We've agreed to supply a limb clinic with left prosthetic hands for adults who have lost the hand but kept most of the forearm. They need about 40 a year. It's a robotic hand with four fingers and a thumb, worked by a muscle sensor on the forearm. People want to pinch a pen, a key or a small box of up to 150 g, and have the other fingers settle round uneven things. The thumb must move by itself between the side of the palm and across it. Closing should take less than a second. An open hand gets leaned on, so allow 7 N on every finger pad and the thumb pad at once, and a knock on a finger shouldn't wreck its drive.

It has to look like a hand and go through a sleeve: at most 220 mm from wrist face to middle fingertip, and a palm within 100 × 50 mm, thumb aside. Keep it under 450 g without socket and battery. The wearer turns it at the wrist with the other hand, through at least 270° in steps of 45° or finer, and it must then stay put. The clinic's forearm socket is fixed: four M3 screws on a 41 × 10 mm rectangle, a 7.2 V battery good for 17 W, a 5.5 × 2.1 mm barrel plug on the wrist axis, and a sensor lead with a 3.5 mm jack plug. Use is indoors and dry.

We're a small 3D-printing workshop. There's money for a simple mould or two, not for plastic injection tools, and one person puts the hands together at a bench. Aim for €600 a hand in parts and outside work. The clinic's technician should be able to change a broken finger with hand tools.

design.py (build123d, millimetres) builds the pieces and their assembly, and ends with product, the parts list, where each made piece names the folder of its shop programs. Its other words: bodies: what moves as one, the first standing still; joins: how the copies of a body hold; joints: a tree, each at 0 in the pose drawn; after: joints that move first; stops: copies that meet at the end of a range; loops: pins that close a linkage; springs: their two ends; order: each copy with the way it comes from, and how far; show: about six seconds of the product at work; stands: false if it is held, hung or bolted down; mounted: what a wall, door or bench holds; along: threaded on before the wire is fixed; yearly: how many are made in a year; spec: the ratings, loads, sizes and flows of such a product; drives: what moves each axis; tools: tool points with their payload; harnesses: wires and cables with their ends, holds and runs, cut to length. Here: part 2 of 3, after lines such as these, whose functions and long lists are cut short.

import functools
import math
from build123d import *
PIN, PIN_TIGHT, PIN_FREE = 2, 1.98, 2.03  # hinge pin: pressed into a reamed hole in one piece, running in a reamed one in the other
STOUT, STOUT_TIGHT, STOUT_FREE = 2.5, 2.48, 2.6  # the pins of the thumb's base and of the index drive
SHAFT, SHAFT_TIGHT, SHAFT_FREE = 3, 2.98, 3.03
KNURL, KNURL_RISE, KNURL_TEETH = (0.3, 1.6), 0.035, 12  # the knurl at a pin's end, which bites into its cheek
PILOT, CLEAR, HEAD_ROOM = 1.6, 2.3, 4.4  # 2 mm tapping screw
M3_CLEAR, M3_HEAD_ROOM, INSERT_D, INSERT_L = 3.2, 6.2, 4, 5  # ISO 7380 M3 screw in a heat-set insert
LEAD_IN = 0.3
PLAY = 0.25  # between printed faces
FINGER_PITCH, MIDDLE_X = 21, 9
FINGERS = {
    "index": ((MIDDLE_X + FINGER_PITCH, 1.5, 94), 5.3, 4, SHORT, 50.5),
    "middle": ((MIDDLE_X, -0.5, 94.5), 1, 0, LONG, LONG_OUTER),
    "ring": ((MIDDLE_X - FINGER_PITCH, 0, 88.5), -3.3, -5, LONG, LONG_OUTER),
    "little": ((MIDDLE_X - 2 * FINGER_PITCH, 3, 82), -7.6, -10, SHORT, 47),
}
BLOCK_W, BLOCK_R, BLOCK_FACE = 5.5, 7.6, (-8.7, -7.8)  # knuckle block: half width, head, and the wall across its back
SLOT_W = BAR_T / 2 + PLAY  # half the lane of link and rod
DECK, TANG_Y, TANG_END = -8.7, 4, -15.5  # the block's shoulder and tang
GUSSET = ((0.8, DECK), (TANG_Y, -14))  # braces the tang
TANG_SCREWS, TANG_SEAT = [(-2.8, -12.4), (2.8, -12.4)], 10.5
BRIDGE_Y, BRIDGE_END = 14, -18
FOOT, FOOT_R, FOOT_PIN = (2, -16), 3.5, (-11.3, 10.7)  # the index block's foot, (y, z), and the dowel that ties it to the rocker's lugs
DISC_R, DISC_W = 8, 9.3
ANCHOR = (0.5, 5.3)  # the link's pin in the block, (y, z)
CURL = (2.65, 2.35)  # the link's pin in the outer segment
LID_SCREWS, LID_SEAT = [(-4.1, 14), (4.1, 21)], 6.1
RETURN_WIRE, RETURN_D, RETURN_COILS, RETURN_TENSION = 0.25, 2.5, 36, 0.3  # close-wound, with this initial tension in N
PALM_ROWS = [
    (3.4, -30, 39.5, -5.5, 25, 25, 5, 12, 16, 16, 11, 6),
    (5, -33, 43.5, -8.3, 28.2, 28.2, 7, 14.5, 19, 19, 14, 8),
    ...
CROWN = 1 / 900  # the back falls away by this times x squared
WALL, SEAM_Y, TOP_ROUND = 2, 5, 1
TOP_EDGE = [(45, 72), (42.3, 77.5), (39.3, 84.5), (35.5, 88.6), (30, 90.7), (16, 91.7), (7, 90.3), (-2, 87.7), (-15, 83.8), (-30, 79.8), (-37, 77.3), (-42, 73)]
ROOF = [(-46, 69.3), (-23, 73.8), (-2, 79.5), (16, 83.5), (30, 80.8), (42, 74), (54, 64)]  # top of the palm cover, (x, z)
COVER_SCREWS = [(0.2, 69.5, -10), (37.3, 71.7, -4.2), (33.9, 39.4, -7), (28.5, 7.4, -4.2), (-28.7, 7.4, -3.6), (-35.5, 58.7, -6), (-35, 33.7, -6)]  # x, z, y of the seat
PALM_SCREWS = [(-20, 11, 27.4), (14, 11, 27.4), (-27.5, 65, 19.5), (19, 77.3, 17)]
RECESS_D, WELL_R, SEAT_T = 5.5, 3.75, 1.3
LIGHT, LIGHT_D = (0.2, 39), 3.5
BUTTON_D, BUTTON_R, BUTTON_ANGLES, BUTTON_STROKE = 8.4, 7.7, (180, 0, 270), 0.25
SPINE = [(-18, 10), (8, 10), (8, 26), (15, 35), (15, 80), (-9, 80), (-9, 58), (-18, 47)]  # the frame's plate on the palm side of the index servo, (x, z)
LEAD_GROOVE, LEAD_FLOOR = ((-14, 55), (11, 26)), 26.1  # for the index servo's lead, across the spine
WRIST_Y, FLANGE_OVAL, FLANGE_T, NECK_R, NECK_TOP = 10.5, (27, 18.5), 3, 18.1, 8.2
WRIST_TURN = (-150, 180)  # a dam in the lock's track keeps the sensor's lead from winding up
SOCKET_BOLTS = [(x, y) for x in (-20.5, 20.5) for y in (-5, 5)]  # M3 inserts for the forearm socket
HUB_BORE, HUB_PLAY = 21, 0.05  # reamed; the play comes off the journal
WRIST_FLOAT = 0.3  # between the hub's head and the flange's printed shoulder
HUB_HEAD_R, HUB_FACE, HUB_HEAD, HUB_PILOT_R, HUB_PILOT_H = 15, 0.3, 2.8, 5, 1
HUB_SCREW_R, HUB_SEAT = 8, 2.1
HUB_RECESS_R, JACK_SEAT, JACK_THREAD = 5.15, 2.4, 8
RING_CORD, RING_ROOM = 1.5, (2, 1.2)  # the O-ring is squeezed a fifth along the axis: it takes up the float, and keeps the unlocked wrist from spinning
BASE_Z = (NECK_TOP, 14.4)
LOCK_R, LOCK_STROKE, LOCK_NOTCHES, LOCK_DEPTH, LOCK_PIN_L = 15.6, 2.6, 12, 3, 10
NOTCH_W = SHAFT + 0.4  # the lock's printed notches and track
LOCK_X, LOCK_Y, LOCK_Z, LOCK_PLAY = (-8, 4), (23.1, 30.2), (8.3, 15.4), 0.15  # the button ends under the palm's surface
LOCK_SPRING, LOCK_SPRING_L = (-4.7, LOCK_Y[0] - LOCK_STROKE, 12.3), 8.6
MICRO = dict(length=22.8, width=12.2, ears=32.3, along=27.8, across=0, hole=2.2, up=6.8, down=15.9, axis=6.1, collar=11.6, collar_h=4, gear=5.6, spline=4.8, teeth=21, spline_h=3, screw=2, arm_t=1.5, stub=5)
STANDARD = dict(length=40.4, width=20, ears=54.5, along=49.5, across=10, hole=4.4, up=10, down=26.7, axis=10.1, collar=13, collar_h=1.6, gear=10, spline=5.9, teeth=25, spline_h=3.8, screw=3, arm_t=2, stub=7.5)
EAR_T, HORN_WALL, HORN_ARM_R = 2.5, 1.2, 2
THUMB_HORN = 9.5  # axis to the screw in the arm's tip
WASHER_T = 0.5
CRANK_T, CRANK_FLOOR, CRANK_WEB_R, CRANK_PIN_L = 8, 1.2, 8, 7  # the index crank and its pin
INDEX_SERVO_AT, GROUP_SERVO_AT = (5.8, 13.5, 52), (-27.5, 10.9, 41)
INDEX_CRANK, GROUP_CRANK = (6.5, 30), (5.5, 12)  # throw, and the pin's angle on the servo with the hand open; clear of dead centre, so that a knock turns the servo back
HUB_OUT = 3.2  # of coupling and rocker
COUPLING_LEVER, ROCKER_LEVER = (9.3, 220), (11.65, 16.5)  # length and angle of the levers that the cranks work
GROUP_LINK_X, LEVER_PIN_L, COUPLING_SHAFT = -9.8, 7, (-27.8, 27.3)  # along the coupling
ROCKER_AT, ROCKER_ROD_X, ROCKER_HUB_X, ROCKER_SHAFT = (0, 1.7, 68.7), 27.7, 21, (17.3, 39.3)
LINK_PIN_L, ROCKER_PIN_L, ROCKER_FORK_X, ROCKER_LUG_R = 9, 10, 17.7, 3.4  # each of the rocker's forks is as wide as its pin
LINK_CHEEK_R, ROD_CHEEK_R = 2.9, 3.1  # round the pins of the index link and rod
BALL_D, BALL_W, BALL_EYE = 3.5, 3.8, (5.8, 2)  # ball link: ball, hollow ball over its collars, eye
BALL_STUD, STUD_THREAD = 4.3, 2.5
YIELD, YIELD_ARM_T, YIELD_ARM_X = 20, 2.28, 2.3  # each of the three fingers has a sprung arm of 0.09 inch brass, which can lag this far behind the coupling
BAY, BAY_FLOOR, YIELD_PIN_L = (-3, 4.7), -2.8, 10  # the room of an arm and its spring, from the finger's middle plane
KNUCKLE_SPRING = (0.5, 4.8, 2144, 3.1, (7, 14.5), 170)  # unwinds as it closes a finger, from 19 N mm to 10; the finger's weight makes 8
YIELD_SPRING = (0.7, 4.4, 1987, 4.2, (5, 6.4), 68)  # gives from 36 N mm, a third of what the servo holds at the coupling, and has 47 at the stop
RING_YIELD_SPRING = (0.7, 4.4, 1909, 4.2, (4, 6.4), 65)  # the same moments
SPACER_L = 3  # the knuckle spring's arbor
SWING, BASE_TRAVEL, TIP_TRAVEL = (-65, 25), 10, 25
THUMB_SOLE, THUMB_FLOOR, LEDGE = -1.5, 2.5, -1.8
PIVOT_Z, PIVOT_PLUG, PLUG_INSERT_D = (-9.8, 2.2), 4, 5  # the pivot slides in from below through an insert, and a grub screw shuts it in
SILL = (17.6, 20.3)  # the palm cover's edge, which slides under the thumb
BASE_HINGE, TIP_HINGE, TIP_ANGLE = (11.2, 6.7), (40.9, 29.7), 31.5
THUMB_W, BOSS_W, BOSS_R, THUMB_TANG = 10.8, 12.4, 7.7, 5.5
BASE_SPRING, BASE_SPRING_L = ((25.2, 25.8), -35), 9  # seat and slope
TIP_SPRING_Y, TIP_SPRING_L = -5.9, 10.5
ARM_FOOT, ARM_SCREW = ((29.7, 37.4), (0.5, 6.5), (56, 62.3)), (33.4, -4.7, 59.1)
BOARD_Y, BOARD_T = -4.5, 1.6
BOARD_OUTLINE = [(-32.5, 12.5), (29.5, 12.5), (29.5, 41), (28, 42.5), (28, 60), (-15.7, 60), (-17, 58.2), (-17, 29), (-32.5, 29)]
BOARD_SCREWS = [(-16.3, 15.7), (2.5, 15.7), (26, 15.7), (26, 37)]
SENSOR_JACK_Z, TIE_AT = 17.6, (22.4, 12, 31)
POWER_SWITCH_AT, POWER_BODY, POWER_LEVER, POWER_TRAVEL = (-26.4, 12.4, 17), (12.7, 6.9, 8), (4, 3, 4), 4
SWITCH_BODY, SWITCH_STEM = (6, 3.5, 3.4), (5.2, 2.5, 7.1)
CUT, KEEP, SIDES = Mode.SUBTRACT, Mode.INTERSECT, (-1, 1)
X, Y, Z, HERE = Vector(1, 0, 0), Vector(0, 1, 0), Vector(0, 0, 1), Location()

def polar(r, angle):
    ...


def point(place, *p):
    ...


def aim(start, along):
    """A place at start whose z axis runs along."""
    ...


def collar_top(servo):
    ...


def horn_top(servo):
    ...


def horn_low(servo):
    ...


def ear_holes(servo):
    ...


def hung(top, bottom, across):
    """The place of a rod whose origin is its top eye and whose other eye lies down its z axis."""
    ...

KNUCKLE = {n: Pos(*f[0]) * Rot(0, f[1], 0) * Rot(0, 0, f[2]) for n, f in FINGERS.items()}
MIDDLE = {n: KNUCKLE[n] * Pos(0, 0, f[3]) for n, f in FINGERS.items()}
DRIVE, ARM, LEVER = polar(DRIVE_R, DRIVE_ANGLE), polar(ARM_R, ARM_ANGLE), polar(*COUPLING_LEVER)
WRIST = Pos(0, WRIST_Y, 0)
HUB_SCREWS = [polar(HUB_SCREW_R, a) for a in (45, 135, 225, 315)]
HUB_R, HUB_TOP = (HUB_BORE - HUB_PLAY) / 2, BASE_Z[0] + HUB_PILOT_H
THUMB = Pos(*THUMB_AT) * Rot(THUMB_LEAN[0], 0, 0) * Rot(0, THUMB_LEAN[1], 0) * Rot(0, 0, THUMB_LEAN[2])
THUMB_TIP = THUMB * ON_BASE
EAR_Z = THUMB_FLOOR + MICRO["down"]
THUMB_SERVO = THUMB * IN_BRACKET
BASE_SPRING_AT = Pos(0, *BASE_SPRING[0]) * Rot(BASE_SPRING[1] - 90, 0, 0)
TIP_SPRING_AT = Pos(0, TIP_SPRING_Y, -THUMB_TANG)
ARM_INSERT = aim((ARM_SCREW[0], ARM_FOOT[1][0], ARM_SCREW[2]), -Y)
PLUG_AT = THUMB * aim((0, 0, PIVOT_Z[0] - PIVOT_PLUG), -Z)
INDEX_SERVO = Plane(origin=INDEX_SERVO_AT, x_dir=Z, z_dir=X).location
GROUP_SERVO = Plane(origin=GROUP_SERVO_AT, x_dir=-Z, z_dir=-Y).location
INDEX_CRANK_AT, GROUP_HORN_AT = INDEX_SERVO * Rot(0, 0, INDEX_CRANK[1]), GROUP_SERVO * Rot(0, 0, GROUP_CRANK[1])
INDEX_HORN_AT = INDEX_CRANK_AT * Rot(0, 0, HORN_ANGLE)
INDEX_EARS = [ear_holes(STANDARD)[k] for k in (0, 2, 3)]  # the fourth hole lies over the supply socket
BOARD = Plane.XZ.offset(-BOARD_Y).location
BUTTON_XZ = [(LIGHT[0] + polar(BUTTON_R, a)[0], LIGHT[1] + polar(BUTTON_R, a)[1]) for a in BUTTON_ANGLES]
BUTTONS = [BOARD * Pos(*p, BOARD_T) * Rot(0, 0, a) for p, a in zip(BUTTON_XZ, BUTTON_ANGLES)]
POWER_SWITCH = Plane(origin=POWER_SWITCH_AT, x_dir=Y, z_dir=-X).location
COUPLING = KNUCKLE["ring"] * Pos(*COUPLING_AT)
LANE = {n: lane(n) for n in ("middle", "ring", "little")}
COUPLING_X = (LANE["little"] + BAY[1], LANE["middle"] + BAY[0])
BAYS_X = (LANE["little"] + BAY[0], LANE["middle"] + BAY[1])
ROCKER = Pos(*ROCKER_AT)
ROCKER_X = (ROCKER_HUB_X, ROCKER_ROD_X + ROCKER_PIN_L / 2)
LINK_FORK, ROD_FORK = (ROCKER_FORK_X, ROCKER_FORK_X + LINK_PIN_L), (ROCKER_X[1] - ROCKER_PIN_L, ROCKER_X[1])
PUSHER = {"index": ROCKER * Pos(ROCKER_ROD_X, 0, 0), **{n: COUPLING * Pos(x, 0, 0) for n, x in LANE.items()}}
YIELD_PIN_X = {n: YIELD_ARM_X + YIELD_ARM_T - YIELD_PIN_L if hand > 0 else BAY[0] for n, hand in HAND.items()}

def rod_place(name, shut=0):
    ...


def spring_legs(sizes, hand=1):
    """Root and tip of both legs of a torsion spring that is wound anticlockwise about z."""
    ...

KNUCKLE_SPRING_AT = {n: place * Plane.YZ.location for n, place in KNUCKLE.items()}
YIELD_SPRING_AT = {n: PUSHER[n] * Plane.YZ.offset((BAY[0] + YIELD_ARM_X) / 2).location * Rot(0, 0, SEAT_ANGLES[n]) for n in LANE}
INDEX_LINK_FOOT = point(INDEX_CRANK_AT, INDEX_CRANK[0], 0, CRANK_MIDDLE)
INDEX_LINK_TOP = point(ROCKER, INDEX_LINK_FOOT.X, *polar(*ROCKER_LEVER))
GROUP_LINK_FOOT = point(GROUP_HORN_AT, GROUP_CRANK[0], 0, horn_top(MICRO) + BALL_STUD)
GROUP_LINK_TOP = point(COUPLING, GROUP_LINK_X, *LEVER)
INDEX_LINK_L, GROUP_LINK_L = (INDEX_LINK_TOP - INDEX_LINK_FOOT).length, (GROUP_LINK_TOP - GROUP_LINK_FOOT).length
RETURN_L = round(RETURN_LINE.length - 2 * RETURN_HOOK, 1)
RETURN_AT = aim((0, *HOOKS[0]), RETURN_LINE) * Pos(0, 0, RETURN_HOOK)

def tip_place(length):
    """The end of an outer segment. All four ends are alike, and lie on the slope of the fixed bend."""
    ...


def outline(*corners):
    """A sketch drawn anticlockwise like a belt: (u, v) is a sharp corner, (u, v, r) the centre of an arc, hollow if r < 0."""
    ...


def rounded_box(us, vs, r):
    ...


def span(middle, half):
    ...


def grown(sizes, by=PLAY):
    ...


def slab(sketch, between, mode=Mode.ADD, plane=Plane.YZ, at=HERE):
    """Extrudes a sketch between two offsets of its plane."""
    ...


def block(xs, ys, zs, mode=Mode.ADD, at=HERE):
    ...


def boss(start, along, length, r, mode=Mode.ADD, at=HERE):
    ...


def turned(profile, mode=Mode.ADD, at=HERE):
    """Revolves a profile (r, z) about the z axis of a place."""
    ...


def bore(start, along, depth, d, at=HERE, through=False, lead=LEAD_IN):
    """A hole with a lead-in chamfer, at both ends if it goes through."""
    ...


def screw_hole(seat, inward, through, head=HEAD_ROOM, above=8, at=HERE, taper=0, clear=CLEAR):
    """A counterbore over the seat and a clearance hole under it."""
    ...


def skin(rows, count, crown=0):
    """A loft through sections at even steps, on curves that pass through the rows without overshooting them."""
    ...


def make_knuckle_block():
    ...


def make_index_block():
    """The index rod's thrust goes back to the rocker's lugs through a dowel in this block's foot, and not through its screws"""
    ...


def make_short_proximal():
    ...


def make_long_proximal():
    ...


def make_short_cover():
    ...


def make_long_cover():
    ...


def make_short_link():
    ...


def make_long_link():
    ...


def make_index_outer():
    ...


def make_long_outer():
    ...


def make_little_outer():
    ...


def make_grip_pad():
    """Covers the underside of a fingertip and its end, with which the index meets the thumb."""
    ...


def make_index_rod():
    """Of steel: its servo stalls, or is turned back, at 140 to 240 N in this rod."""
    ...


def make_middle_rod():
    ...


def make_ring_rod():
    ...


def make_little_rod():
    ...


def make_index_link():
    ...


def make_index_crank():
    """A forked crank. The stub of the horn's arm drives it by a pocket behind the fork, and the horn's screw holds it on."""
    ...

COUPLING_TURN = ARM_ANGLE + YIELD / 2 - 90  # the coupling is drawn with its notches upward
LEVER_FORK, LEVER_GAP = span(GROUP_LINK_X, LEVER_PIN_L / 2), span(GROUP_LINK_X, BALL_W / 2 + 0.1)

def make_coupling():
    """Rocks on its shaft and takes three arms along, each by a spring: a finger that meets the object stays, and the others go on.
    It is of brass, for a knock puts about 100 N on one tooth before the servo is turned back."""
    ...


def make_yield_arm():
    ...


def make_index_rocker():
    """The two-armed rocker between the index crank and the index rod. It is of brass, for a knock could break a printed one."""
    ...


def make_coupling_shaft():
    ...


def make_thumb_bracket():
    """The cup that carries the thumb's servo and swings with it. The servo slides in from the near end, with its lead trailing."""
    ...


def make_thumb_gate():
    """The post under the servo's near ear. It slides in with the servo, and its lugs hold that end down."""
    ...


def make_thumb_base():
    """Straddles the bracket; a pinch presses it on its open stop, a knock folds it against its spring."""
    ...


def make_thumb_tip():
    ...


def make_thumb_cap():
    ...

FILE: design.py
def make_thumb_arm():
    """Holds the thumb servo's horn still, so that the servo swings itself and the thumb."""
    low, top, hub = EAR_Z + collar_top(MICRO) + 0.4, EAR_Z + horn_top(MICRO), MICRO["spline"] / 2 + HORN_WALL
    bed, on_frame = top - MICRO["arm_t"], THUMB.inverse()
    with BuildPart() as part:
        boss((0, 0, low), Z, bed - low, hub + 1.8)
        block((-3.9, 4.7), (-20, -4), (low, top))
        block((-3.9, 4.7), (-5, -2.5), (low, bed))
        block(*ARM_FOOT, at=on_frame)
        block((20, 50), (-20, ARM_FOOT[1][0]), (40, 80), CUT, on_frame)
        block((20, ARM_FOOT[0][0] + 0.15), (-20, 2.8), (40, 80), CUT, on_frame)  # lies against the frame's lip
        block((20, 50), (-20, 4.9), (40, 56), CUT, on_frame)  # way for a USB plug, with the back cover off
        boss((0, -THUMB_HORN, bed), -Z, 4.6, 2.4)
        slab(outline((0, 0, HORN_ARM_R + 0.1), (0, -THUMB_HORN, HORN_ARM_R + 0.1)), (bed, top + 3), CUT, Plane.XY)
        bore((0, 0, bed), -Z, bed - low, 2 * hub + 0.2)
        bore((0, -THUMB_HORN, bed), -Z, 4.6, PILOT)
        boss((0, 0, 0), -Z, INSERT_L, INSERT_D / 2, CUT, on_frame * ARM_INSERT)
        boss((0, 0, 0), -Z, INSERT_L + 1, M3_CLEAR / 2, CUT, on_frame * ARM_INSERT)
    return part.part


# ---------------------------------------------------------------- palm

@functools.cache
def palm_skin(wall=0):
    """The outside of the shell, or the room that lies a wall inside it."""
    rows = []
    for k, (z, x0, x1, back, palm0, palm1, a, bx, by, cx, cy, d) in enumerate(PALM_ROWS):
        inward, up = polar(wall, (70, 45, 22, 8)[k] if k < 4 else 0)  # the lowest rows lie on the rounded heel
        flare = 1.3 if 26 < z < 39 else 1
        rows.append((z + up, x0 + inward, x1 - inward * flare, back + inward, palm0 - inward, palm1 - inward, *(r - inward for r in (a, a, bx, by, cx, cy, d, d))))
    return skin(rows, 36, CROWN)


def under_roof(wall):
    """All that lies under the palm cover's shoulder, which follows the knuckles."""
    return Solid.make_loft([outline((-20, 0), (33 - wall, 0), (13, z - 20, 20 - wall), (-20, z - wall)).outer_wire().moved(Plane.YZ.offset(x).location) for x, z in ROOF])


def thumb_opening():
    reach = BOSS_W + 0.5
    sweep = [tuple(point(Rot(0, 0, a), x, y, 0))[:2] for a, x, y in ((SWING[0], reach, 2), (SWING[0], reach, 40), (-20, 0, 60), (SWING[1], -reach, 40), (SWING[1], -reach, 2))]
    slab(outline(*sweep), (LEDGE, 31), CUT, Plane.XY, THUMB)


def shaft_recess():
    """The covers shut the coupling shaft in; pliers draw it by the end that stands in this recess"""
    block((COUPLING_SHAFT[0] - 0.1, 0), span(0, SHAFT / 2 + 0.3), span(0, SHAFT / 2 + 0.3), CUT, COUPLING)


def make_back_cover():
    with BuildPart() as room:
        add(palm_skin(WALL))
        for x, z, seat in COVER_SCREWS:
            boss((x, seat + SEAT_T, z), -Y, 12, WELL_R, CUT)
    with BuildPart() as half:
        with BuildSketch(Plane.XZ.offset(-SEAM_Y)):
            with BuildLine():
                Spline(*TOP_EDGE)
                Polyline(TOP_EDGE[-1], (-42, 0), (55, 0), (55, TOP_EDGE[0][1]), TOP_EDGE[0])
            make_face()
        extrude(amount=25, dir=-Y)
        slab(outline((0, SILL[1] + 0.15), (10, SILL[1] + 0.15), (10, SILL[1] + 2.5), (SEAM_Y, 27), (0, 27)), (45, 55))  # tongue under the thumb
    with BuildPart() as part:
        add(palm_skin())
        add(half.part, mode=KEEP)
        top = part.faces().filter_by(GeomType.EXTRUSION).sort_by(Axis.Z)[-1]
        fillet([e for e in top.edges() if e.center().Y < SEAM_Y - 0.1], TOP_ROUND)
        add(room.part, mode=CUT)
        slab(outline((-11.6, LEDGE), (0, LEDGE), (0, 31), (-12, 31), (-13.2, 23), (-13.2, 16), (-11.8, 8)), (-3, 20), CUT, at=THUMB)
        thumb_opening()
        for name in ("index", "little"):
            boss((-12, 0, 0), X, 24, DISC_R + 0.6, CUT, KNUCKLE[name])
        slab(outline((-7.5, 87), (-1.5, 80.5), (9, 80.5), (9, 92), (-7.5, 92)), (36, 45), CUT)  # blunt rim beside the index knuckle
        block((-DISC_W, BLOCK_W + 0.3), (BLOCK_FACE[0] - 0.3, 9), (DECK - 0.3, 0), CUT, KNUCKLE["little"])
        boss((0, 0, 0), Z, BASE_Z[0], NECK_R + 0.3, CUT, WRIST)
        for x, z, seat in COVER_SCREWS:
            screw_hole((x, seat, z), Y, SEAT_T, RECESS_D - 0.9, taper=0.14)  # tapered, so that its rim prints without a knife edge
            if z < BASE_Z[0]:
                boss((x, seat + SEAT_T, z), Y, 12, 2.35, CUT)
        for x, z in BUTTON_XZ:
            boss((x, -8, z), -Y, 8, BUTTON_D / 2 + PLAY, CUT)
        boss((LIGHT[0], -8, LIGHT[1]), -Y, 8, LIGHT_D / 2 + 0.05, CUT)
        boss((-30, BOARD_Y + 2.5, SENSOR_JACK_Z), -X, 12, 4.4, CUT)  # for a 3.5 mm jack plug
        shaft_recess()
    return part.part


def knuckle_seat(name, gap=0):
    """The frame's deck and wall round one knuckle block."""
    xs = span(0, FINGER_PITCH / 2 + 1.2 + gap)
    if gap:
        block(xs, (-20, BRIDGE_Y + gap), (BRIDGE_END - gap, 0), at=KNUCKLE[name])
    else:
        slab(outline((-7.6, -11.3), (TANG_Y, -11.3), (TANG_Y, -14), (BLOCK_R, -14), (BLOCK_R, BRIDGE_END), (BRIDGE_Y, BRIDGE_END), (BRIDGE_Y, DECK), (-7.6, DECK)), xs, at=KNUCKLE[name])


def make_palm_cover():
    with BuildPart() as room:
        add(under_roof(WALL))
        for name in FINGERS:
            knuckle_seat(name, PLAY)
        block((30, 45), (0, 14), (71, 80))
        add(palm_skin(WALL), mode=KEEP)
        for x, z, seat in PALM_SCREWS:
            boss((x, seat - SEAT_T, z), Y, 16, WELL_R, CUT)
    with BuildPart() as part:
        add(palm_skin())
        add(under_roof(0), mode=KEEP)
        block(span(0, 60), (-20, SEAM_Y + 0.1), (0, 100), CUT)
        add(room.part, mode=CUT)
        thumb_opening()
        block((-9, 20), (-16, 12), (LEDGE, 36), CUT, THUMB)
        shaft_recess()
        slab(outline((27, SILL[0]), (45, SILL[1]), (55, SILL[1]), (55, 30), (27, 30)), (0, -35), CUT, Plane.XZ)
        slab(outline((0, 0, NECK_R + 0.3), (0, -20, NECK_R + 0.3)), (0, BASE_Z[0]), CUT, Plane.XY, WRIST)
        block(grown(LOCK_X), (20, 40), grown(LOCK_Z), CUT)
        slab(rounded_box(grown(LOCK_X, 2), grown(LOCK_Z, 2), 3), (-27, -40), CUT, Plane.XZ)  # a fingertip reaches the sunk button, a flat thing doesn't
        block((-10, POWER_TRAVEL + 0.4), span(0, POWER_LEVER[1] / 2 + 0.9), (0, 20), CUT, POWER_SWITCH)
        for x, z, seat in PALM_SCREWS:
            screw_hole((x, seat, z), -Y, SEAT_T, RECESS_D, 14)
    return part.part


def make_palm_frame():
    """A base on the wrist hub and a bridge under the knuckles, joined by a rib on each side and a spine along the palm."""
    sx, sy, sz = INDEX_SERVO_AT
    gx, gy, gz = GROUP_SERVO_AT
    servo_y, servo_z = sy + STANDARD["width"] / 2 + PLAY, grown((sz + STANDARD["axis"] - STANDARD["length"], sz + STANDARD["axis"]))
    foot_x, foot_y, foot_z = ARM_FOOT
    fork = LINK_FORK[0] - PLAY
    with BuildPart() as spine:
        slab(outline(*SPINE), (-servo_y, -35), plane=Plane.XZ)
        block((-9, sx), (7.5, 35), (servo_z[1], 79))
        block((-9, 15), (7.5, 35), (sz + 18.5, 79))
        block((-9, fork), (7.5, 15.5), (sz + 18.5, 79))  # a wall behind the rocker's link pin
        add(under_roof(WALL + PLAY), mode=KEEP)
        slab(outline(*[(*end, 2) for end in LEAD_GROOVE]), (-LEAD_FLOOR, -35), CUT, Plane.XZ)
    with BuildPart() as part:
        block((-40, 50), (BOARD_Y + 0.3, 30), (BASE_Z[0] - 2.2, 12))
        block(span(0, NECK_R + 0.5), (-10, 40), (0, BASE_Z[0]), CUT)
        block((-40, 31), (4.3, 30), BASE_Z)
        block((-16, 31), (BOARD_Y + 0.3, 5), BASE_Z)
        block((-12, sx), (19, 30), (BASE_Z[0], servo_z[0]))
        add(spine.part)
        # rib on the little finger's side, with the posts of the three-finger servo
        slab(outline((4, 10), (24.5, 10), (24.5, 52), (20, 62), (15, 66), (2.5, 66), (2.5, 60.7), (-5, 60.7), (-5, 56), (-0.7, 49), (-0.7, 37.5), (-5, 36), (-5, 30.5), (-1, 30.5), (4, 25)), (-40, gx - MICRO["width"] / 2 - PLAY))
        slab(outline((4.3, 10), (24.5, 10), (24.5, 34), (gy, 34), (gy, gz - 12), (4.3, gz - 12)), (-40, -31.5))
        block((-38, gx + 5), (gy, gy + 7), (gz - 12, gz - MICRO["axis"] - PLAY))
        block((-38, gx + 5), (gy, gy + 7), (gz + MICRO["length"] - MICRO["axis"] + PLAY, gz + 24))
        block((-POWER_BODY[0] / 2 - 2.05, 12.1), span(0, POWER_BODY[1] / 2 + 2), (-1.5, 12), at=POWER_SWITCH)
        block(span(0, POWER_BODY[0] / 2 + PLAY), span(0, POWER_BODY[1] / 2 + PLAY), (0, 20), CUT, POWER_SWITCH)
        block(span(0, POWER_BODY[0] / 2 + PLAY), span(0, 2), (-2, 0), CUT, POWER_SWITCH)
        # rib on the thumb's side, and the heel with the thumb's pedestal
        slab(outline((-10, 10), (-4.5, 10), (-4.5, 33), (-0.5, 37), (-0.5, 42), (-2.7, 44.5), (-2.7, foot_z[0] - 2), (-1, foot_z[0]), (-10, foot_z[0])), (30.2, 38))
        block((30.2, 50), (-10, 30), (10, 27))
        block((18.3, 31), (13, 30), (10, 24))
        block((-25, 20), (-13.5, 30), (LEDGE - 0.2, 10), CUT, THUMB)
        block((18.3, 21.3), span(TIE_AT[1], 1.5), (10, TIE_AT[2] + 4))  # post for the tie of the thumb's lead
        slab(outline((38.8, 5), (52, 5), (52, 30), (46.5, 30), (46.8, 18), (45.3, 12), (42.3, 8)), (-SEAM_Y, -35), CUT, Plane.XZ)  # the palm cover slides on over this flank
        block((28.4, 38), (-10, foot_y[0]), foot_z)
        block((28.4, foot_x[0]), (0, foot_y[0] + 2), foot_z)  # lip that squares the thumb's arm
        slab(outline((-10, foot_z[1]), (foot_y[0], foot_z[1]), (4, 65), (5.5, 70), (12, 76), (12, 80), (6, 84), (-10, 84)), (ROCKER_X[1] + PLAY, 42))
        boss((0, 0, THUMB_SOLE - 0.2), -Z, 2, 4.2, at=THUMB)
        # posts of the index servo
        block((sx - 8, sx), (4.8, servo_y), (servo_z[1], sz + 18.5))
        block((sx - 8, sx), (sy + 1.8, servo_y), (BASE_Z[0], servo_z[0]))
        # the knuckle bridge, and the lugs of coupling and rocker
        for name in FINGERS:
            knuckle_seat(name)
        slab(outline((0, 0, ROCKER_LUG_R), (3.2, 15.5), (-3.2, 15.5)), (14.5, ROCKER_X[0] - PLAY), at=ROCKER)
        slab(outline((FOOT[0] - FOOT_R - 1, DECK), (*FOOT, FOOT_R), (BLOCK_R, BRIDGE_END), (BLOCK_R, DECK)), FOOT_PIN, at=KNUCKLE["index"])  # a web on each side of the index block's foot
        slab(outline((0, 0, 3.4), (3.4, 15), (-3.4, 15)), (BAYS_X[1], COUPLING_SHAFT[1] + 1), at=COUPLING)
        slab(outline((0, 0, 3), (9, -3.2), (9, 5.5), (-1.5, 5.5)), (COUPLING_SHAFT[0] - 2, COUPLING_X[0]), at=COUPLING)
        slab(outline((0, 0, HUB_OUT + 0.4), (-3.6, 6.6, 1), (-6, 3.7, 3.1), (-7.2, 0, 3.1), (-6, -3.7, 3.1), (1.6, -6, 1)), (BAYS_X[0] - 0.1, BAYS_X[1]), CUT, at=COUPLING)
        block((LANE["little"] - 7, LEVER_FORK[1]), (-13, -3.2), (-3, 9.5), CUT, COUPLING)
        slab(outline((13, -3), (13, 15), (4.5, 15)), (-20, 0), CUT, Plane.XY, KNUCKLE["index"])
        block((37, 45), (SEAM_Y - 0.5, 20), (66, 76), CUT)
        # bosses for covers and board
        x, z, seat = COVER_SCREWS[0]
        slab(outline((x, z, 2.4), (x + 2.4, 84), (x - 2.8, 84)), (4.6, -seat - SEAT_T), plane=Plane.XZ)
        slab(outline((-6.5, z - 2.5), (-4.5, z - 2.5), (-4.5, z - 1.3)), span(x, 3), CUT)  # the coupling passes under it on its way in
        for x, z, seat in COVER_SCREWS[-2:]:
            boss((x, seat + SEAT_T, z), Y, 6.5, 2.05 if z > gz else 2.4)
        for x, z, seat in PALM_SCREWS:
            boss((x, seat - SEAT_T, z), -Y, 6.5, 2.8)
        for x, z in BOARD_SCREWS:
            slab(outline((x, z, 2.6), (x - 2.6, 10), (x + 2.6, 10)) if z < 20 else outline((x, z, 2.6), (32, z - 2.6), (32, z + 2.6)), (-BOARD_Y, -BOARD_Y - (7 if z < 20 else 5)), plane=Plane.XZ)
        add(palm_skin(WALL + PLAY), mode=KEEP)
        block(span(0, 60), (-20, COVER_SCREWS[0][2] + SEAT_T), (0, 100), CUT)  # the face that lies on the printer's bed
        for x, z, seat in COVER_SCREWS:
            if z < BASE_Z[0]:
                boss((x, seat + SEAT_T, z), Y, 6.5, 2.1)
            block(span(x + math.copysign(2, x), WELL_R + 3), (-20, seat + SEAT_T), span(z, WELL_R + PLAY), CUT)
            bore((x, seat + SEAT_T, z), Y, 5.5, PILOT)
        for x, z, seat in PALM_SCREWS:
            block(span(x, WELL_R + PLAY), (seat - SEAT_T, 40), span(z - 1, WELL_R + PLAY + 1), CUT)
            bore((x, seat - SEAT_T, z), -Y, 5.5, PILOT)
        for x, z in BOARD_SCREWS:
            bore((x, BOARD_Y, z), Y, 5, PILOT)
        slab(outline((ARM_SCREW[0], ARM_SCREW[2], 3), (40, ARM_SCREW[2], 3)), (-ARM_SCREW[1], 12), CUT, Plane.XZ)
        block((ARM_SCREW[0] - 2, ROCKER_X[1] + PLAY), (-12, ARM_SCREW[1]), (ARM_SCREW[2], foot_z[1]), CUT)
        boss(ARM_SCREW, Y, foot_y[0] - ARM_SCREW[1], M3_CLEAR / 2, CUT)
        block((fork, ROCKER_X[1]), (ROCKER_LUG_R + PLAY, 20), (0, polar(*ROCKER_LEVER)[1] + LINK_CHEEK_R + PLAY), CUT, ROCKER)  # the way in for the rocker's lever
        block(grown(ROD_FORK), span(0, 12), (ARM[1] - ROD_CHEEK_R - PLAY, 0), CUT, ROCKER)  # and for its arm
        for name, place in KNUCKLE.items():
            back, end = (GUSSET[0][0], TANG_END) if name in LANE else (FOOT[0] - FOOT_R, FOOT[1] - FOOT_R)
            block(span(0, BLOCK_W + PLAY), (back - PLAY, BLOCK_R), (end - 0.3, DECK), CUT, place)
            block(span(0, SLOT_W + 0.5), (-12, -1), (-13, 0), CUT, place)
            block(span(0, DISC_W + 0.4), span(0, 17), (DECK, 5), CUT, place)
            for x, z in TANG_SCREWS:
                screw_hole((x, TANG_SEAT - 0.05, z), -Y, 2, above=14, at=place)  # a slanted seat prints in steps, on which the head rests
        block(span(0, BLOCK_W + PLAY), (-8, 0), (BRIDGE_END, -11.3), CUT, KNUCKLE["index"])
        x, z = TANG_SCREWS[1]
        block((x, 9), (BRIDGE_Y - 2, 17), span(z, HEAD_ROOM / 2 - 0.2), CUT, KNUCKLE["index"])  # this counterbore opens to the rounded corner
        for hole in INDEX_EARS:
            bore((*hole, 0), -Z, 8, 2.3, INDEX_SERVO)
        boss((*INDEX_EARS[0], 0), Z, 12.4, 3.8, CUT, INDEX_SERVO)  # room for the lower ear's washer, and the driver's way through the heel
        boss((*INDEX_EARS[0], 0), Z, 50, 2.9, CUT, INDEX_SERVO)
        block((0, 8), span(0, 2.2), (12, 35), CUT, INDEX_SERVO * Pos(*INDEX_EARS[0]))
        for hole in ear_holes(MICRO):
            bore((*hole, 0), -Z, 7, PILOT, GROUP_SERVO)
        # both shafts and the index block's dowel slide into blind bores, and the back cover shuts them in; a wire pushes the dowel out from its far end
        turned([(0, -8), (0.9, -8), (0.9, -0.37), (SHAFT_FREE / 2, 0), (SHAFT_FREE / 2, 30), (0, 30)], CUT, KNUCKLE["index"] * aim((FOOT_PIN[0], *FOOT), X))
        boss((COUPLING_SHAFT[1], 0, 0), -X, 60, SHAFT_FREE / 2, CUT, COUPLING)
        turned([(0, -0.9), (SHAFT_FREE / 2, 0), (SHAFT_FREE / 2, 30), (0, 30)], CUT, ROCKER * aim((ROCKER_SHAFT[0], 0, 0), X))
        bore((0, 0, THUMB_SOLE - 0.2), -Z, 10, SHAFT_FREE, THUMB)
        boss((0, 0, PIVOT_Z[0]), Z, 0.6, PIVOT_PLUG / 2 + 0.1, CUT, THUMB)
        boss((0, 0, PIVOT_Z[0]), -Z, 12, PLUG_INSERT_D / 2, CUT, THUMB)
        # wrist: the hub's pilot, its inserts, and the lock's channel. The hub's journal seats on the very face on which the flange runs
        bore((0, 0, BASE_Z[0]), Z, HUB_PILOT_H + 0.4, 2 * HUB_PILOT_R + PLAY, WRIST, lead=0.2)
        boss((0, 0, 0), Z, BASE_Z[1], JACK_THREAD / 2 + PLAY, CUT, WRIST)
        for p in HUB_SCREWS:
            boss((*p, BASE_Z[0]), Z, BASE_Z[1] + 0.4 - BASE_Z[0], INSERT_D / 2, CUT, WRIST)
        block(grown(LOCK_X, LOCK_PLAY), (LOCK_SPRING[1], 40), (0, LOCK_Z[1] + 0.2), CUT)
        turned([(0, 0), (1.4, 0), (1.1, 1.6), (0, 1.6)], at=aim(LOCK_SPRING, Y))
    return part.part


def make_button_cap():
    """Its origin is on the board, under the switch; the switch's black stem shows in its window."""
    low, top = SWITCH_BODY[2] + 0.2, SWITCH_STEM[2] - 0.2
    with BuildPart() as part:
        turned([(0, low), (BUTTON_D / 2 + 0.7, low), (BUTTON_D / 2 + 0.7, low + 0.6), (BUTTON_D / 2, low + 0.6), (BUTTON_D / 2, top - 0.3), (BUTTON_D / 2 - 0.3, top), (0, top)])
        slab(rounded_box(span(0, SWITCH_STEM[0] / 2 + 0.05), span(0, SWITCH_STEM[1] / 2 + 0.05), 0.3), (low, top), CUT, Plane.XY)
        block(span(0, SWITCH_BODY[0] / 2 + PLAY), span(0, SWITCH_BODY[1] / 2 + PLAY), (low, low + 0.4), CUT)  # passes over the switch's body
    return part.part


def make_light_guide():
    with BuildPart() as part:
        turned([(0, 0), (2.4, 0), (2.4, 2.8), (LIGHT_D / 2, 2.8), (LIGHT_D / 2 - 0.6, 4.6, 0.6), (0, 5.2)])
    return part.part


def make_control_board():
    with BuildPart() as part:
        slab(outline(*BOARD_OUTLINE), (0, BOARD_T), plane=Plane.XY)
        with Locations(*BOARD_SCREWS):
            Hole(1.1)
    return part.part


# ---------------------------------------------------------------- wrist

def make_wrist_flange():
    play = (NOTCH_W - SHAFT) / 2
    track, notch, shoulder = LOCK_R - LOCK_STROKE + play / 2, LOCK_R - play, HUB_HEAD + WRIST_FLOAT
    first, last = grown(WRIST_TURN, -math.degrees(play / 2 / track))
    with BuildPart() as part:
        with BuildSketch():
            Ellipse(*FLANGE_OVAL)
        extrude(amount=FLANGE_T)
        chamfer(part.edges().filter_by(GeomType.ELLIPSE), 0.3)
        boss((0, 0, 0), Z, NECK_TOP, NECK_R)
        bore((0, 0, 0), Z, shoulder, 2 * (HUB_HEAD_R + PLAY))
        boss((0, 0, HUB_HEAD), Z, RING_ROOM[1], HUB_BORE / 2 + RING_ROOM[0], CUT)
        boss((0, 0, 0), Z, NECK_TOP, HUB_BORE / 2, CUT)
        with BuildSketch(Plane.XY.offset(NECK_TOP)):  # the lock pin's track, whose ends are the wrist's stops, and its notches
            with BuildLine():
                way_round = CenterArc((0, 0), track, 90 + first, last - first)
            SlotArc(way_round, NOTCH_W)
            with PolarLocations(notch - 1, LOCK_NOTCHES):
                SlotCenterToCenter(2, NOTCH_W)
        extrude(amount=-LOCK_DEPTH, mode=CUT)
        for p in SOCKET_BOLTS:
            boss((*p, 0), Z, FLANGE_T, INSERT_D / 2, CUT)
    return part.part

def make_wrist_hub():
    with BuildPart() as part:  # its bore is tapped M8 x 1 for the supply socket
        turned([(HUB_RECESS_R, HUB_FACE), (HUB_HEAD_R, HUB_FACE), (HUB_HEAD_R, HUB_HEAD), (HUB_R, HUB_HEAD), (HUB_R, BASE_Z[0] - LEAD_IN), (HUB_R - LEAD_IN, BASE_Z[0]),
                (HUB_PILOT_R, BASE_Z[0]), (HUB_PILOT_R, HUB_TOP - LEAD_IN), (HUB_PILOT_R - LEAD_IN, HUB_TOP), (JACK_THREAD / 2, HUB_TOP), (JACK_THREAD / 2, JACK_SEAT), (HUB_RECESS_R, JACK_SEAT)])
        for p in HUB_SCREWS:
            screw_hole((*p, HUB_SEAT), Z, HUB_TOP - HUB_SEAT, M3_HEAD_ROOM, clear=M3_CLEAR)
    return part.part


def make_lock_button():
    with BuildPart() as part:
        block(LOCK_X, LOCK_Y, LOCK_Z)
        chamfer(part.edges(), 0.3)
        block(LOCK_X, (0, LOCK_Y[0] + 0.6), (0, HUB_TOP + PLAY), CUT)  # clears the hub
        boss((0, WRIST_Y + LOCK_R, LOCK_Z[0]), Z, LOCK_PIN_L, SHAFT_TIGHT / 2, CUT)
        bore((0, WRIST_Y + LOCK_R, LOCK_Z[1]), -Z, 1, SHAFT_TIGHT)
        bore((LOCK_SPRING[0], LOCK_Y[0], LOCK_SPRING[2]), Y, LOCK_SPRING_L - LOCK_STROKE, 4.4)
    return part.part


# ---------------------------------------------------------------- springs: wire, outside, active coils, free and fitted length

SPRINGS = {"return": (RETURN_WIRE, RETURN_D, RETURN_COILS, (RETURN_COILS + 1) * RETURN_WIRE, RETURN_L), "thumb base": (0.4, 4, 6, BASE_SPRING_L + 1.6, BASE_SPRING_L),
           "thumb tip": (0.4, 3.4, 8, TIP_SPRING_L + 1.8, TIP_SPRING_L), "lock": (0.5, 4, 6, LOCK_SPRING_L + 2.3, LOCK_SPRING_L)}


def coil(wire, outside, coils, free, fitted):
    with BuildPart() as part:
        boss((0, 0, 0), Z, fitted, outside / 2)
        boss((0, 0, 0), Z, fitted, outside / 2 - wire, CUT)
    return part.part


def make_return_spring():
    return coil(*SPRINGS["return"])


def make_thumb_base_spring():
    return coil(*SPRINGS["thumb base"])


def make_thumb_tip_spring():
    return coil(*SPRINGS["thumb tip"])


def make_lock_spring():
    return coil(*SPRINGS["lock"])


def torsion_spring(sizes, hand=1):
    wire, mean, angle, width, legs, preload = sizes
    fixed, moving = spring_legs(sizes, hand)
    coils = Edge.make_helix(width * 360 / angle, width, mean / 2, (0, 0, -width / 2))
    with BuildPart() as part:
        with BuildLine():
            Line(fixed[1], fixed[0])
            add(coils if hand > 0 else coils.mirror(Plane.XY))
            Line(*moving)
        with BuildSketch(Plane(origin=fixed[1], z_dir=Y)):
            Circle(wire / 2)
        sweep()
    return part.part


def make_knuckle_spring():
    return torsion_spring(KNUCKLE_SPRING)


def make_yield_spring():
    return torsion_spring(YIELD_SPRING)


def make_ring_yield_spring():
    return torsion_spring(RING_YIELD_SPRING)


def make_left_yield_spring():
    return torsion_spring(YIELD_SPRING, -1)


# ---------------------------------------------------------------- bought parts

def make_servo_case(servo):
    """Holds motor, spur gears, driver and potentiometer; its origin is on the output axis, under the ears."""
    xs, ys = (servo["axis"] - servo["length"], servo["axis"]), span(0, servo["width"] / 2)
    with BuildPart() as part:
        slab(rounded_box(xs, ys, servo["width"] * 0.05), (-servo["down"], servo["up"]), plane=Plane.XY)
        for z in (servo["up"] * 0.5, -servo["down"] * 0.6):  # seams between lid, middle and floor
            slab(rounded_box(grown(xs), grown(ys), 0.1) - rounded_box(grown(xs, -0.25), grown(ys, -0.25), 0.6), (z, z + 0.25), CUT, Plane.XY)
        slab(rounded_box(span(sum(xs) / 2, servo["ears"] / 2), ys, servo["width"] * 0.08), (0, EAR_T), plane=Plane.XY)
        for hole in ear_holes(servo):
            boss((*hole, 0), Z, EAR_T, servo["hole"] / 2, CUT)
        boss((0, 0, servo["up"]), Z, servo["collar_h"], servo["collar"] / 2)
        boss((-servo["collar"] / 2 - servo["gear"] * 0.15, 0, servo["up"]), Z, servo["collar_h"], servo["gear"] / 2)
        boss((0, 0, collar_top(servo)), -Z, 2, servo["spline"] / 2 + 0.05, CUT)
    return part.part


def spline(servo):
    teeth = servo["teeth"]
    return outline(*[polar(servo["spline"] / 2 - 0.25 * (k % 2), 180 * k / teeth) for k in range(2 * teeth)])


def make_servo_output(servo):
    low, top = collar_top(servo), collar_top(servo) + servo["spline_h"]
    with BuildPart() as part:
        boss((0, 0, low - 2), Z, 2.4, servo["spline"] / 2)
        slab(spline(servo), (low + 0.4, top), plane=Plane.XY)
        boss((0, 0, top), -Z, servo["spline_h"] + 1.3, servo["screw"] / 2, CUT)
    return part.part


def make_servo_horn(servo, whole=False):
    """A servo's own single-arm horn; for a crank its arm is sawn off square."""
    low, top = horn_low(servo), horn_top(servo)
    with BuildPart() as part:
        boss((0, 0, low), Z, top - low, servo["spline"] / 2 + HORN_WALL)
        block((0, THUMB_HORN if whole else servo["stub"]), span(0, HORN_ARM_R), (top - servo["arm_t"], top))
        slab(spline(servo), (low, top - HORN_WALL), CUT, Plane.XY)
        boss((0, 0, low), Z, top - low, servo["screw"] / 2 + 0.1, CUT)
        if whole:
            boss((THUMB_HORN, 0, top), -Z, servo["arm_t"], HORN_ARM_R)
            boss((THUMB_HORN, 0, low), Z, top - low, 1.05, CUT)
    return part.part


def make_group_horn():
    """An aluminium horn with a tapped hole for the ball stud."""
    low, top, hub = horn_low(MICRO), horn_top(MICRO), MICRO["spline"] / 2 + HORN_WALL
    with BuildPart() as part:
        boss((0, 0, low), Z, top - low, hub)
        slab(outline((0, 0, hub), (GROUP_CRANK[0], 0, 2.2)), (top - STUD_THREAD, top), plane=Plane.XY)
        slab(spline(MICRO), (low, top - HORN_WALL), CUT, Plane.XY)
        boss((0, 0, low), Z, top - low, MICRO["screw"] / 2 + 0.1, CUT)
        boss((GROUP_CRANK[0], 0, low), Z, top - low, PIN / 2, CUT)
    return part.part


def make_group_link():
    """Two nylon ball ends on a threaded rod. They stand crossed: the horn's stud runs along y, the lever's pin along the coupling."""
    with BuildPart() as part:
        boss((0, 0, -4), -Z, GROUP_LINK_L - 8, 0.8)
        for z, along, inward in ((0, X, -Z), (-GROUP_LINK_L, Y, Z)):
            boss(Z * z - along * (BALL_EYE[1] / 2), along, BALL_EYE[1], BALL_EYE[0] / 2)
            turned([(0, 2), (1, 2), (1, 3), (1.5, 4.5), (1.5, 10), (0, 10)], at=aim(Z * z, inward))
            with Locations(aim(Z * z, along)):
                Sphere(BALL_D / 2 + 0.01, mode=CUT)
    return part.part


def make_hollow_ball():
    with BuildPart() as part:
        Sphere(BALL_D / 2)
        Cylinder(1.2, BALL_W)
        Cylinder(PIN / 2 + 0.005, BALL_W, mode=CUT)
    return part.part


def make_ball_stud():
    with BuildPart() as part:
        turned([(0, -STUD_THREAD), (PIN / 2, -STUD_THREAD), (PIN / 2, 0), (1.4, 0), (1.4, 1.5), (0.95, 2.6), (0.95, BALL_STUD), (0, BALL_STUD)])
        slab(outline(*[polar(2, a) for a in range(30, 390, 60)]), (0, 1.3), plane=Plane.XY)
        with Locations((0, 0, BALL_STUD)):
            Sphere(BALL_D / 2)
        block(span(0, 2), span(0, 2), (BALL_STUD + 1.4, 8), CUT)
    return part.part


def make_spacer():
    with BuildPart() as part:
        turned([(1.1, 0), (2, 0), (2, SPACER_L), (1.1, SPACER_L)])
    return part.part


def make_switch_body():
    with BuildPart() as part:
        block(span(0, SWITCH_BODY[0] / 2), span(0, SWITCH_BODY[1] / 2), (0, SWITCH_BODY[2]))
        block(span(0, 4.2), span(0, 0.4), (0, 0.3))
        block(span(0, SWITCH_STEM[0] / 2 + 0.05), span(0, SWITCH_STEM[1] / 2 + 0.05), (1.5 - BUTTON_STROKE, SWITCH_BODY[2]), CUT)
    return part.part


def make_switch_stem():
    with BuildPart() as part:
        slab(rounded_box(span(0, SWITCH_STEM[0] / 2), span(0, SWITCH_STEM[1] / 2), 0.3), (1.5, SWITCH_STEM[2]), plane=Plane.XY)
        chamfer(part.faces().sort_by(Axis.Z)[-1].edges(), 0.2)
    return part.part


def make_power_switch():
    with BuildPart() as part:
        block(span(0, POWER_BODY[0] / 2), span(0, POWER_BODY[1] / 2), (0, POWER_BODY[2]))
        block(span(0, (POWER_LEVER[0] + POWER_TRAVEL) / 2), span(0, POWER_LEVER[1] / 2 + 0.05), (POWER_BODY[2] - 3, POWER_BODY[2]), CUT)
        for x in (-4.7, 0, 4.7):
            block(span(x, 0.6), span(0, 0.3), (-3.2, 0))
    return part.part


def make_power_lever():
    with BuildPart() as part:
        block(span(-POWER_TRAVEL / 2, POWER_LEVER[0] / 2), span(0, POWER_LEVER[1] / 2), (POWER_BODY[2] - 3, POWER_BODY[2] + POWER_LEVER[2]))
    return part.part


def make_supply_socket():
    with BuildPart() as part:  # for a 5.5 x 2.1 barrel plug
        turned([(0, -13), (3.25, -13), (3.25, -8), (4, -8), (4, 0), (5, 0), (5, 2), (2.85, 2), (2.85, -7.5), (1, -7.5), (1, 0.5), (0, 0.5)])
    return part.part


def make_insert(length, thread=3, outside=INSERT_D):
    with BuildPart() as part:
        turned([(thread / 2, -length), (outside / 2, -length), (outside / 2, 0), (thread / 2, 0)])
    return part.part


def make_friction_ring():
    with BuildPart() as part:
        Torus((HUB_BORE + RING_CORD) / 2, RING_CORD / 2)
    return part.part


@functools.cache
def make_pin(d, length):
    with BuildPart() as part:
        boss((0, 0, 0), Z, length, d / 2)
        chamfer(part.edges().filter_by(GeomType.CIRCLE), d / 10)
    return part.part


@functools.cache
def make_hinge_pin(d, length):
    """A pin with a straight knurl at its far end."""
    with BuildPart() as part:
        add(make_pin(d, length))
        teeth = outline(*[polar(d / 2 + (-0.15 if k % 2 else KNURL_RISE), 180 * k / KNURL_TEETH) for k in range(2 * KNURL_TEETH)])
        slab(teeth, [length - z for z in KNURL], plane=Plane.XY)
    return part.part


def make_washer():
    with BuildPart() as part:
        turned([(1.6, 0), (3.5, 0), (3.5, WASHER_T), (1.6, WASHER_T)])
    return part.part


@functools.cache
def make_screw(d, length, tapping=True):
    """A pan head with a cross recess: a tapping screw, or ISO 7045."""
    r, head, high = d / 2, (0.95 * d if tapping else 0.8 * d + 0.4), (0.83 if tapping else 0.8) * d
    tip = [(0.1 * d, -length), (r, 0.8 * d - length)] if tapping else [(0.38 * d, -length), (r, 0.12 * d - length)]
    with BuildPart() as part:
        turned([(0, -length), *tip, (r, 0), (head, 0), (head, 0.55 * high), (0.65 * head, high), (0, high)])
        for angle in (0, 90):
            block(span(0, 0.5 * d), span(0, 0.12 * d), (0.4 * high, high), CUT, Rot(0, 0, angle))
    return part.part


def hex_socket(across, zs):
    slab(outline(*[polar(across / math.sqrt(3), a) for a in range(0, 360, 60)]), zs, CUT, Plane.XY)


@functools.cache
def make_button_screw(length):
    """ISO 7380 M3."""
    with BuildPart() as part:
        turned([(0, -length), (1.15, -length), (1.5, 0.35 - length), (1.5, 0), (2.85, 0), (2.85, 0.4), (2.2, 1.2), (1.3, 1.65), (0, 1.65)])
        hex_socket(2, (0.5, 1.65))
    return part.part


def make_pivot_plug():
    """ISO 4026 M4."""
    with BuildPart() as part:
        add(make_pin(PIVOT_PLUG, PIVOT_PLUG).moved(Pos(0, 0, -PIVOT_PLUG)))
        hex_socket(2, (-1.5, 0))
    return part.part


def pin_across(place, yz, length, x=0, side=1, d=PIN):
    """A hinge pin along the x axis of a place, centred on x, with its knurl on the side from which it goes in."""
    return place * aim((x - side * length / 2, *yz), X * side) * make_hinge_pin(d, length)


if __name__ == "__main__":
    shorter, longer = ("index", "little"), ("middle", "ring")
    knuckle_block, grip_pad, return_spring, long_outer = make_knuckle_block(), make_grip_pad(), make_return_spring(), make_long_outer()
    short_proximal, short_cover, short_link = make_short_proximal(), make_short_cover(), make_short_link()
    long_proximal, long_cover, long_link = make_long_proximal(), make_long_cover(), make_long_link()
    micro_case, micro_output, insert, washer = make_servo_case(MICRO), make_servo_output(MICRO), make_insert(FLANGE_T), make_washer()
    button_cap, switch_body, switch_stem = make_button_cap(), make_switch_body(), make_switch_stem()
    screw, long_screw, long_insert = make_screw(2, 6), make_screw(2, 8), make_insert(INSERT_L)
    knuckle_spring, spacer, yield_arm = make_knuckle_spring(), make_spacer(), make_yield_arm()
    assembly = Compound(children=[
        WRIST * make_wrist_flange(),  # Wrist flange-1
        *[WRIST * Pos(*p, FLANGE_T) * insert for p in SOCKET_BOLTS],  # Insert
        WRIST * make_wrist_hub(),  # Wrist hub-1
        WRIST * Pos(0, 0, HUB_HEAD + RING_ROOM[1] / 2) * make_friction_ring(),  # Friction ring-1
        *[WRIST * aim((*p, BASE_Z[0]), -Z) * long_insert for p in HUB_SCREWS],  # Hub insert
        *[WRIST * aim((*p, HUB_SEAT), -Z) * make_button_screw(12) for p in HUB_SCREWS],  # Hub screw
        WRIST * aim((0, 0, JACK_SEAT), -Z) * make_supply_socket(),  # Supply socket-1
        POWER_SWITCH * make_power_switch(),  # Power switch-1
        POWER_SWITCH * make_power_lever(),  # Power lever-1
        HERE * make_lock_button(),  # Lock button-1
        WRIST * Pos(0, LOCK_R, LOCK_Z[1] - LOCK_PIN_L) * make_hinge_pin(SHAFT, LOCK_PIN_L),  # Lock pin-1
        aim(LOCK_SPRING, Y) * make_lock_spring(),  # Lock spring-1
        HERE * make_palm_frame(),  # Palm frame-1
        HERE * make_back_cover(),  # Back cover-1
        HERE * make_palm_cover(),  # Palm cover-1
        *[aim((x, seat, z), -Y) * screw for x, z, seat in COVER_SCREWS],  # Back screw
        *[aim((x, seat, z), Y) * screw for x, z, seat in PALM_SCREWS],  # Palm screw
        BOARD * make_control_board(),  # Control board-1
        *[BOARD * Pos(*p, BOARD_T) * screw for p in BOARD_SCREWS],  # Board screw
        *[place * switch_body for place in BUTTONS],  # Switch body
        *[place * switch_stem for place in BUTTONS],  # Switch stem
        *[place * button_cap for place in BUTTONS],  # Button cap
        BOARD * Pos(*LIGHT, BOARD_T + 2.1) * make_light_guide(),  # Light guide-1
        KNUCKLE["index"] * make_index_block(),  # Index block-1
        *[KNUCKLE[n] * knuckle_block for n in LANE],  # Knuckle block
        KNUCKLE["index"] * aim((FOOT_PIN[0], *FOOT), X) * make_pin(SHAFT, FOOT_PIN[1] - FOOT_PIN[0]),  # Block dowel-1
        *[place * aim((x, TANG_SEAT, z), Y) * long_screw for place in KNUCKLE.values() for x, z in TANG_SCREWS],  # Block screw
        *[KNUCKLE[n] * short_proximal for n in shorter],  # Short proximal
        *[KNUCKLE[n] * long_proximal for n in longer],  # Long proximal
        *[KNUCKLE[n] * short_cover for n in shorter],  # Short cover
        *[KNUCKLE[n] * long_cover for n in longer],  # Long cover
        *[place * aim((x, LID_SEAT, z), Y) * screw for place in KNUCKLE.values() for x, z in LID_SCREWS],  # Finger screw
        *[KNUCKLE[n] * short_link for n in shorter],  # Short link
        *[KNUCKLE[n] * long_link for n in longer],  # Long link
        MIDDLE["index"] * make_index_outer(),  # Index outer-1
        *[MIDDLE[n] * long_outer for n in longer],  # Long outer
        MIDDLE["little"] * make_little_outer(),  # Little outer-1
        *[MIDDLE[n] * tip_place(f[4]) * grip_pad for n, f in FINGERS.items()],  # Grip pad
        *[place * RETURN_AT * return_spring for place in MIDDLE.values()],  # Return spring
        *[place * knuckle_spring for place in KNUCKLE_SPRING_AT.values()],  # Knuckle spring
        *[place * Pos(0, 0, -SPACER_L / 2) * spacer for place in KNUCKLE_SPRING_AT.values()],  # Knuckle spacer
        *[pin_across(place, (0, 0), 18) for place in KNUCKLE.values()],  # Knuckle pin
        *[pin_across(place, DRIVE, 18, side=1 if n == "index" else -1) for n, place in KNUCKLE.items()],  # Drive pin
        *[pin_across(place, ANCHOR, 10) for place in KNUCKLE.values()],  # Anchor pin
        *[pin_across(place, (0, 0), 16) for place in MIDDLE.values()],  # Middle pin
        *[pin_across(place, CURL, 9) for place in MIDDLE.values()],  # Curl pin
        rod_place("index") * make_index_rod(),  # Index rod-1
        rod_place("middle") * make_middle_rod(),  # Middle rod-1
        rod_place("ring") * make_ring_rod(),  # Ring rod-1
        rod_place("little") * make_little_rod(),  # Little rod-1
        INDEX_SERVO * make_servo_case(STANDARD),  # Standard servo-1
        INDEX_HORN_AT * make_servo_output(STANDARD),  # Standard output-1
        INDEX_HORN_AT * make_servo_horn(STANDARD),  # Index horn-1
        INDEX_CRANK_AT * make_index_crank(),  # Index crank-1
        INDEX_SERVO * Pos(0, 0, horn_top(STANDARD) + CRANK_FLOOR) * make_screw(3, 6, False),  # Index horn screw-1
        *[INDEX_SERVO * Pos(*hole, EAR_T) * washer for hole in INDEX_EARS],  # Ear washer
        *[INDEX_SERVO * Pos(*hole, EAR_T + WASHER_T) * make_screw(2.9, 9.5) for hole in INDEX_EARS],  # Standard ear screw
        hung(INDEX_LINK_TOP, INDEX_LINK_FOOT, X) * make_index_link(),  # Index link-1
        ROCKER * make_index_rocker(),  # Index rocker-1
        ROCKER * aim((ROCKER_SHAFT[0], 0, 0), X) * make_pin(SHAFT, ROCKER_SHAFT[1] - ROCKER_SHAFT[0]),  # Rocker shaft-1
        ROCKER * aim((LINK_FORK[0], *polar(*ROCKER_LEVER)), X) * make_pin(STOUT, LINK_PIN_L),  # Link pin-1
        ROCKER * aim((ROD_FORK[0], *ARM), X) * make_pin(STOUT, ROCKER_PIN_L),  # Rocker pin-1
        INDEX_CRANK_AT * aim((INDEX_CRANK[0], 0, horn_low(STANDARD)), Z) * make_hinge_pin(STOUT, CRANK_PIN_L),  # Crank pin-1
        GROUP_SERVO * micro_case,  # Micro servo-1
        GROUP_HORN_AT * micro_output,  # Micro output-1
        THUMB_SERVO * micro_case,  # Thumb servo-1
        THUMB_SERVO * micro_output,  # Thumb output-1
        *[place * Pos(*hole, EAR_T) * long_screw for place in (GROUP_SERVO, THUMB_SERVO) for hole in ear_holes(MICRO)],  # Micro ear screw
        GROUP_HORN_AT * make_group_horn(),  # Group horn-1
        GROUP_HORN_AT * Pos(GROUP_CRANK[0], 0, horn_top(MICRO)) * make_ball_stud(),  # Ball stud-1
        GROUP_SERVO * Pos(0, 0, horn_top(MICRO)) * make_screw(2, 5, False),  # Group horn screw-1
        hung(GROUP_LINK_TOP, GROUP_LINK_FOOT, Y) * Rot(0, 0, -90) * make_group_link(),  # Group link-1
        COUPLING * aim((GROUP_LINK_X, *LEVER), X) * make_hollow_ball(),  # Hollow ball-1
        COUPLING * Rot(COUPLING_TURN, 0, 0) * make_coupling(),  # Coupling-1
        COUPLING * aim((COUPLING_SHAFT[0], 0, 0), X) * make_coupling_shaft(),  # Coupling shaft-1
        *[PUSHER[n] * Pos(YIELD_ARM_X, 0, 0) * yield_arm for n in LANE],  # Yield arm
        *[PUSHER[n] * aim((x, *ARM), X) * make_pin(PIN, YIELD_PIN_L) for n, x in YIELD_PIN_X.items()],  # Yield pin
        YIELD_SPRING_AT["middle"] * make_yield_spring(),  # Yield spring-1
        YIELD_SPRING_AT["ring"] * make_ring_yield_spring(),  # Ring yield spring-1
        YIELD_SPRING_AT["little"] * make_left_yield_spring(),  # Left yield spring-1
        pin_across(COUPLING, LEVER, LEVER_PIN_L, GROUP_LINK_X),  # Lever pin-1
        THUMB * make_thumb_bracket(),  # Thumb bracket-1
        THUMB * make_thumb_gate(),  # Thumb gate-1
        THUMB * Pos(0, 0, PIVOT_Z[0]) * make_pin(SHAFT, PIVOT_Z[1] - PIVOT_Z[0]),  # Thumb pivot-1
        PLUG_AT * make_insert(PIVOT_PLUG, PIVOT_PLUG, PLUG_INSERT_D),  # Plug insert-1
        PLUG_AT * make_pivot_plug(),  # Pivot plug-1
        THUMB * make_thumb_arm(),  # Thumb arm-1
        ARM_INSERT * long_insert,  # Arm insert-1
        aim(ARM_SCREW, -Y) * make_button_screw(10),  # Arm screw-1
        THUMB_SERVO * make_servo_horn(MICRO, True),  # Thumb horn-1
        THUMB_SERVO * Pos(0, 0, horn_top(MICRO)) * make_screw(2, 5, False),  # Thumb horn screw-1
        THUMB_SERVO * Pos(THUMB_HORN, 0, horn_top(MICRO)) * screw,  # Horn arm screw-1
        THUMB * make_thumb_base(),  # Thumb base-1
        *[pin_across(THUMB, BASE_HINGE, 6, s * (BOSS_W - 3), s, STOUT) for s in SIDES],  # Thumb base pin
        THUMB * BASE_SPRING_AT * make_thumb_base_spring(),  # Thumb base spring-1
        THUMB_TIP * make_thumb_tip(),  # Thumb tip-1
        THUMB_TIP * make_thumb_cap(),  # Thumb cap-1
        pin_across(THUMB_TIP, (0, 0), 20),  # Thumb tip pin-1
        THUMB_TIP * TIP_SPRING_AT * make_thumb_tip_spring(),  # Thumb tip spring-1
    ])


# ---------------------------------------------------------------- the product

BLUE, GREY, DARK = "#9dbfcd plastic", "#cdc2bf plastic", "#3c3c3c plastic"
MICRO_SERVO = "hobby servo micro 14.7 g, metal gears, 0.23 N m"
THUMB_MICRO = "hobby servo micro, case 22.8 x 12.2, 21 teeth, metal gears, 0.3 N m at 5.2 V"
STANDARD_SERVO = "hobby servo standard 55 g, metal gears, 0.5 N m"
SLIDE_SWITCH = "slide switch SPDT, 12.7 x 6.9, 4 mm travel, lever 4, 3 A"
BALL_LINK = "ball link for 3.5 mm balls, two nylon snap-on ends on a threaded rod, with one hollow ball"
TACT_SWITCH = "tactile switch 6 x 3.5 x 7.1, oblong stem, surface mount, 1.6 N"
HINGE_PIN = dict(material="steel C45, hardened", finish="zinc steel")  # plated carbon steel, which doesn't gall in the stainless links
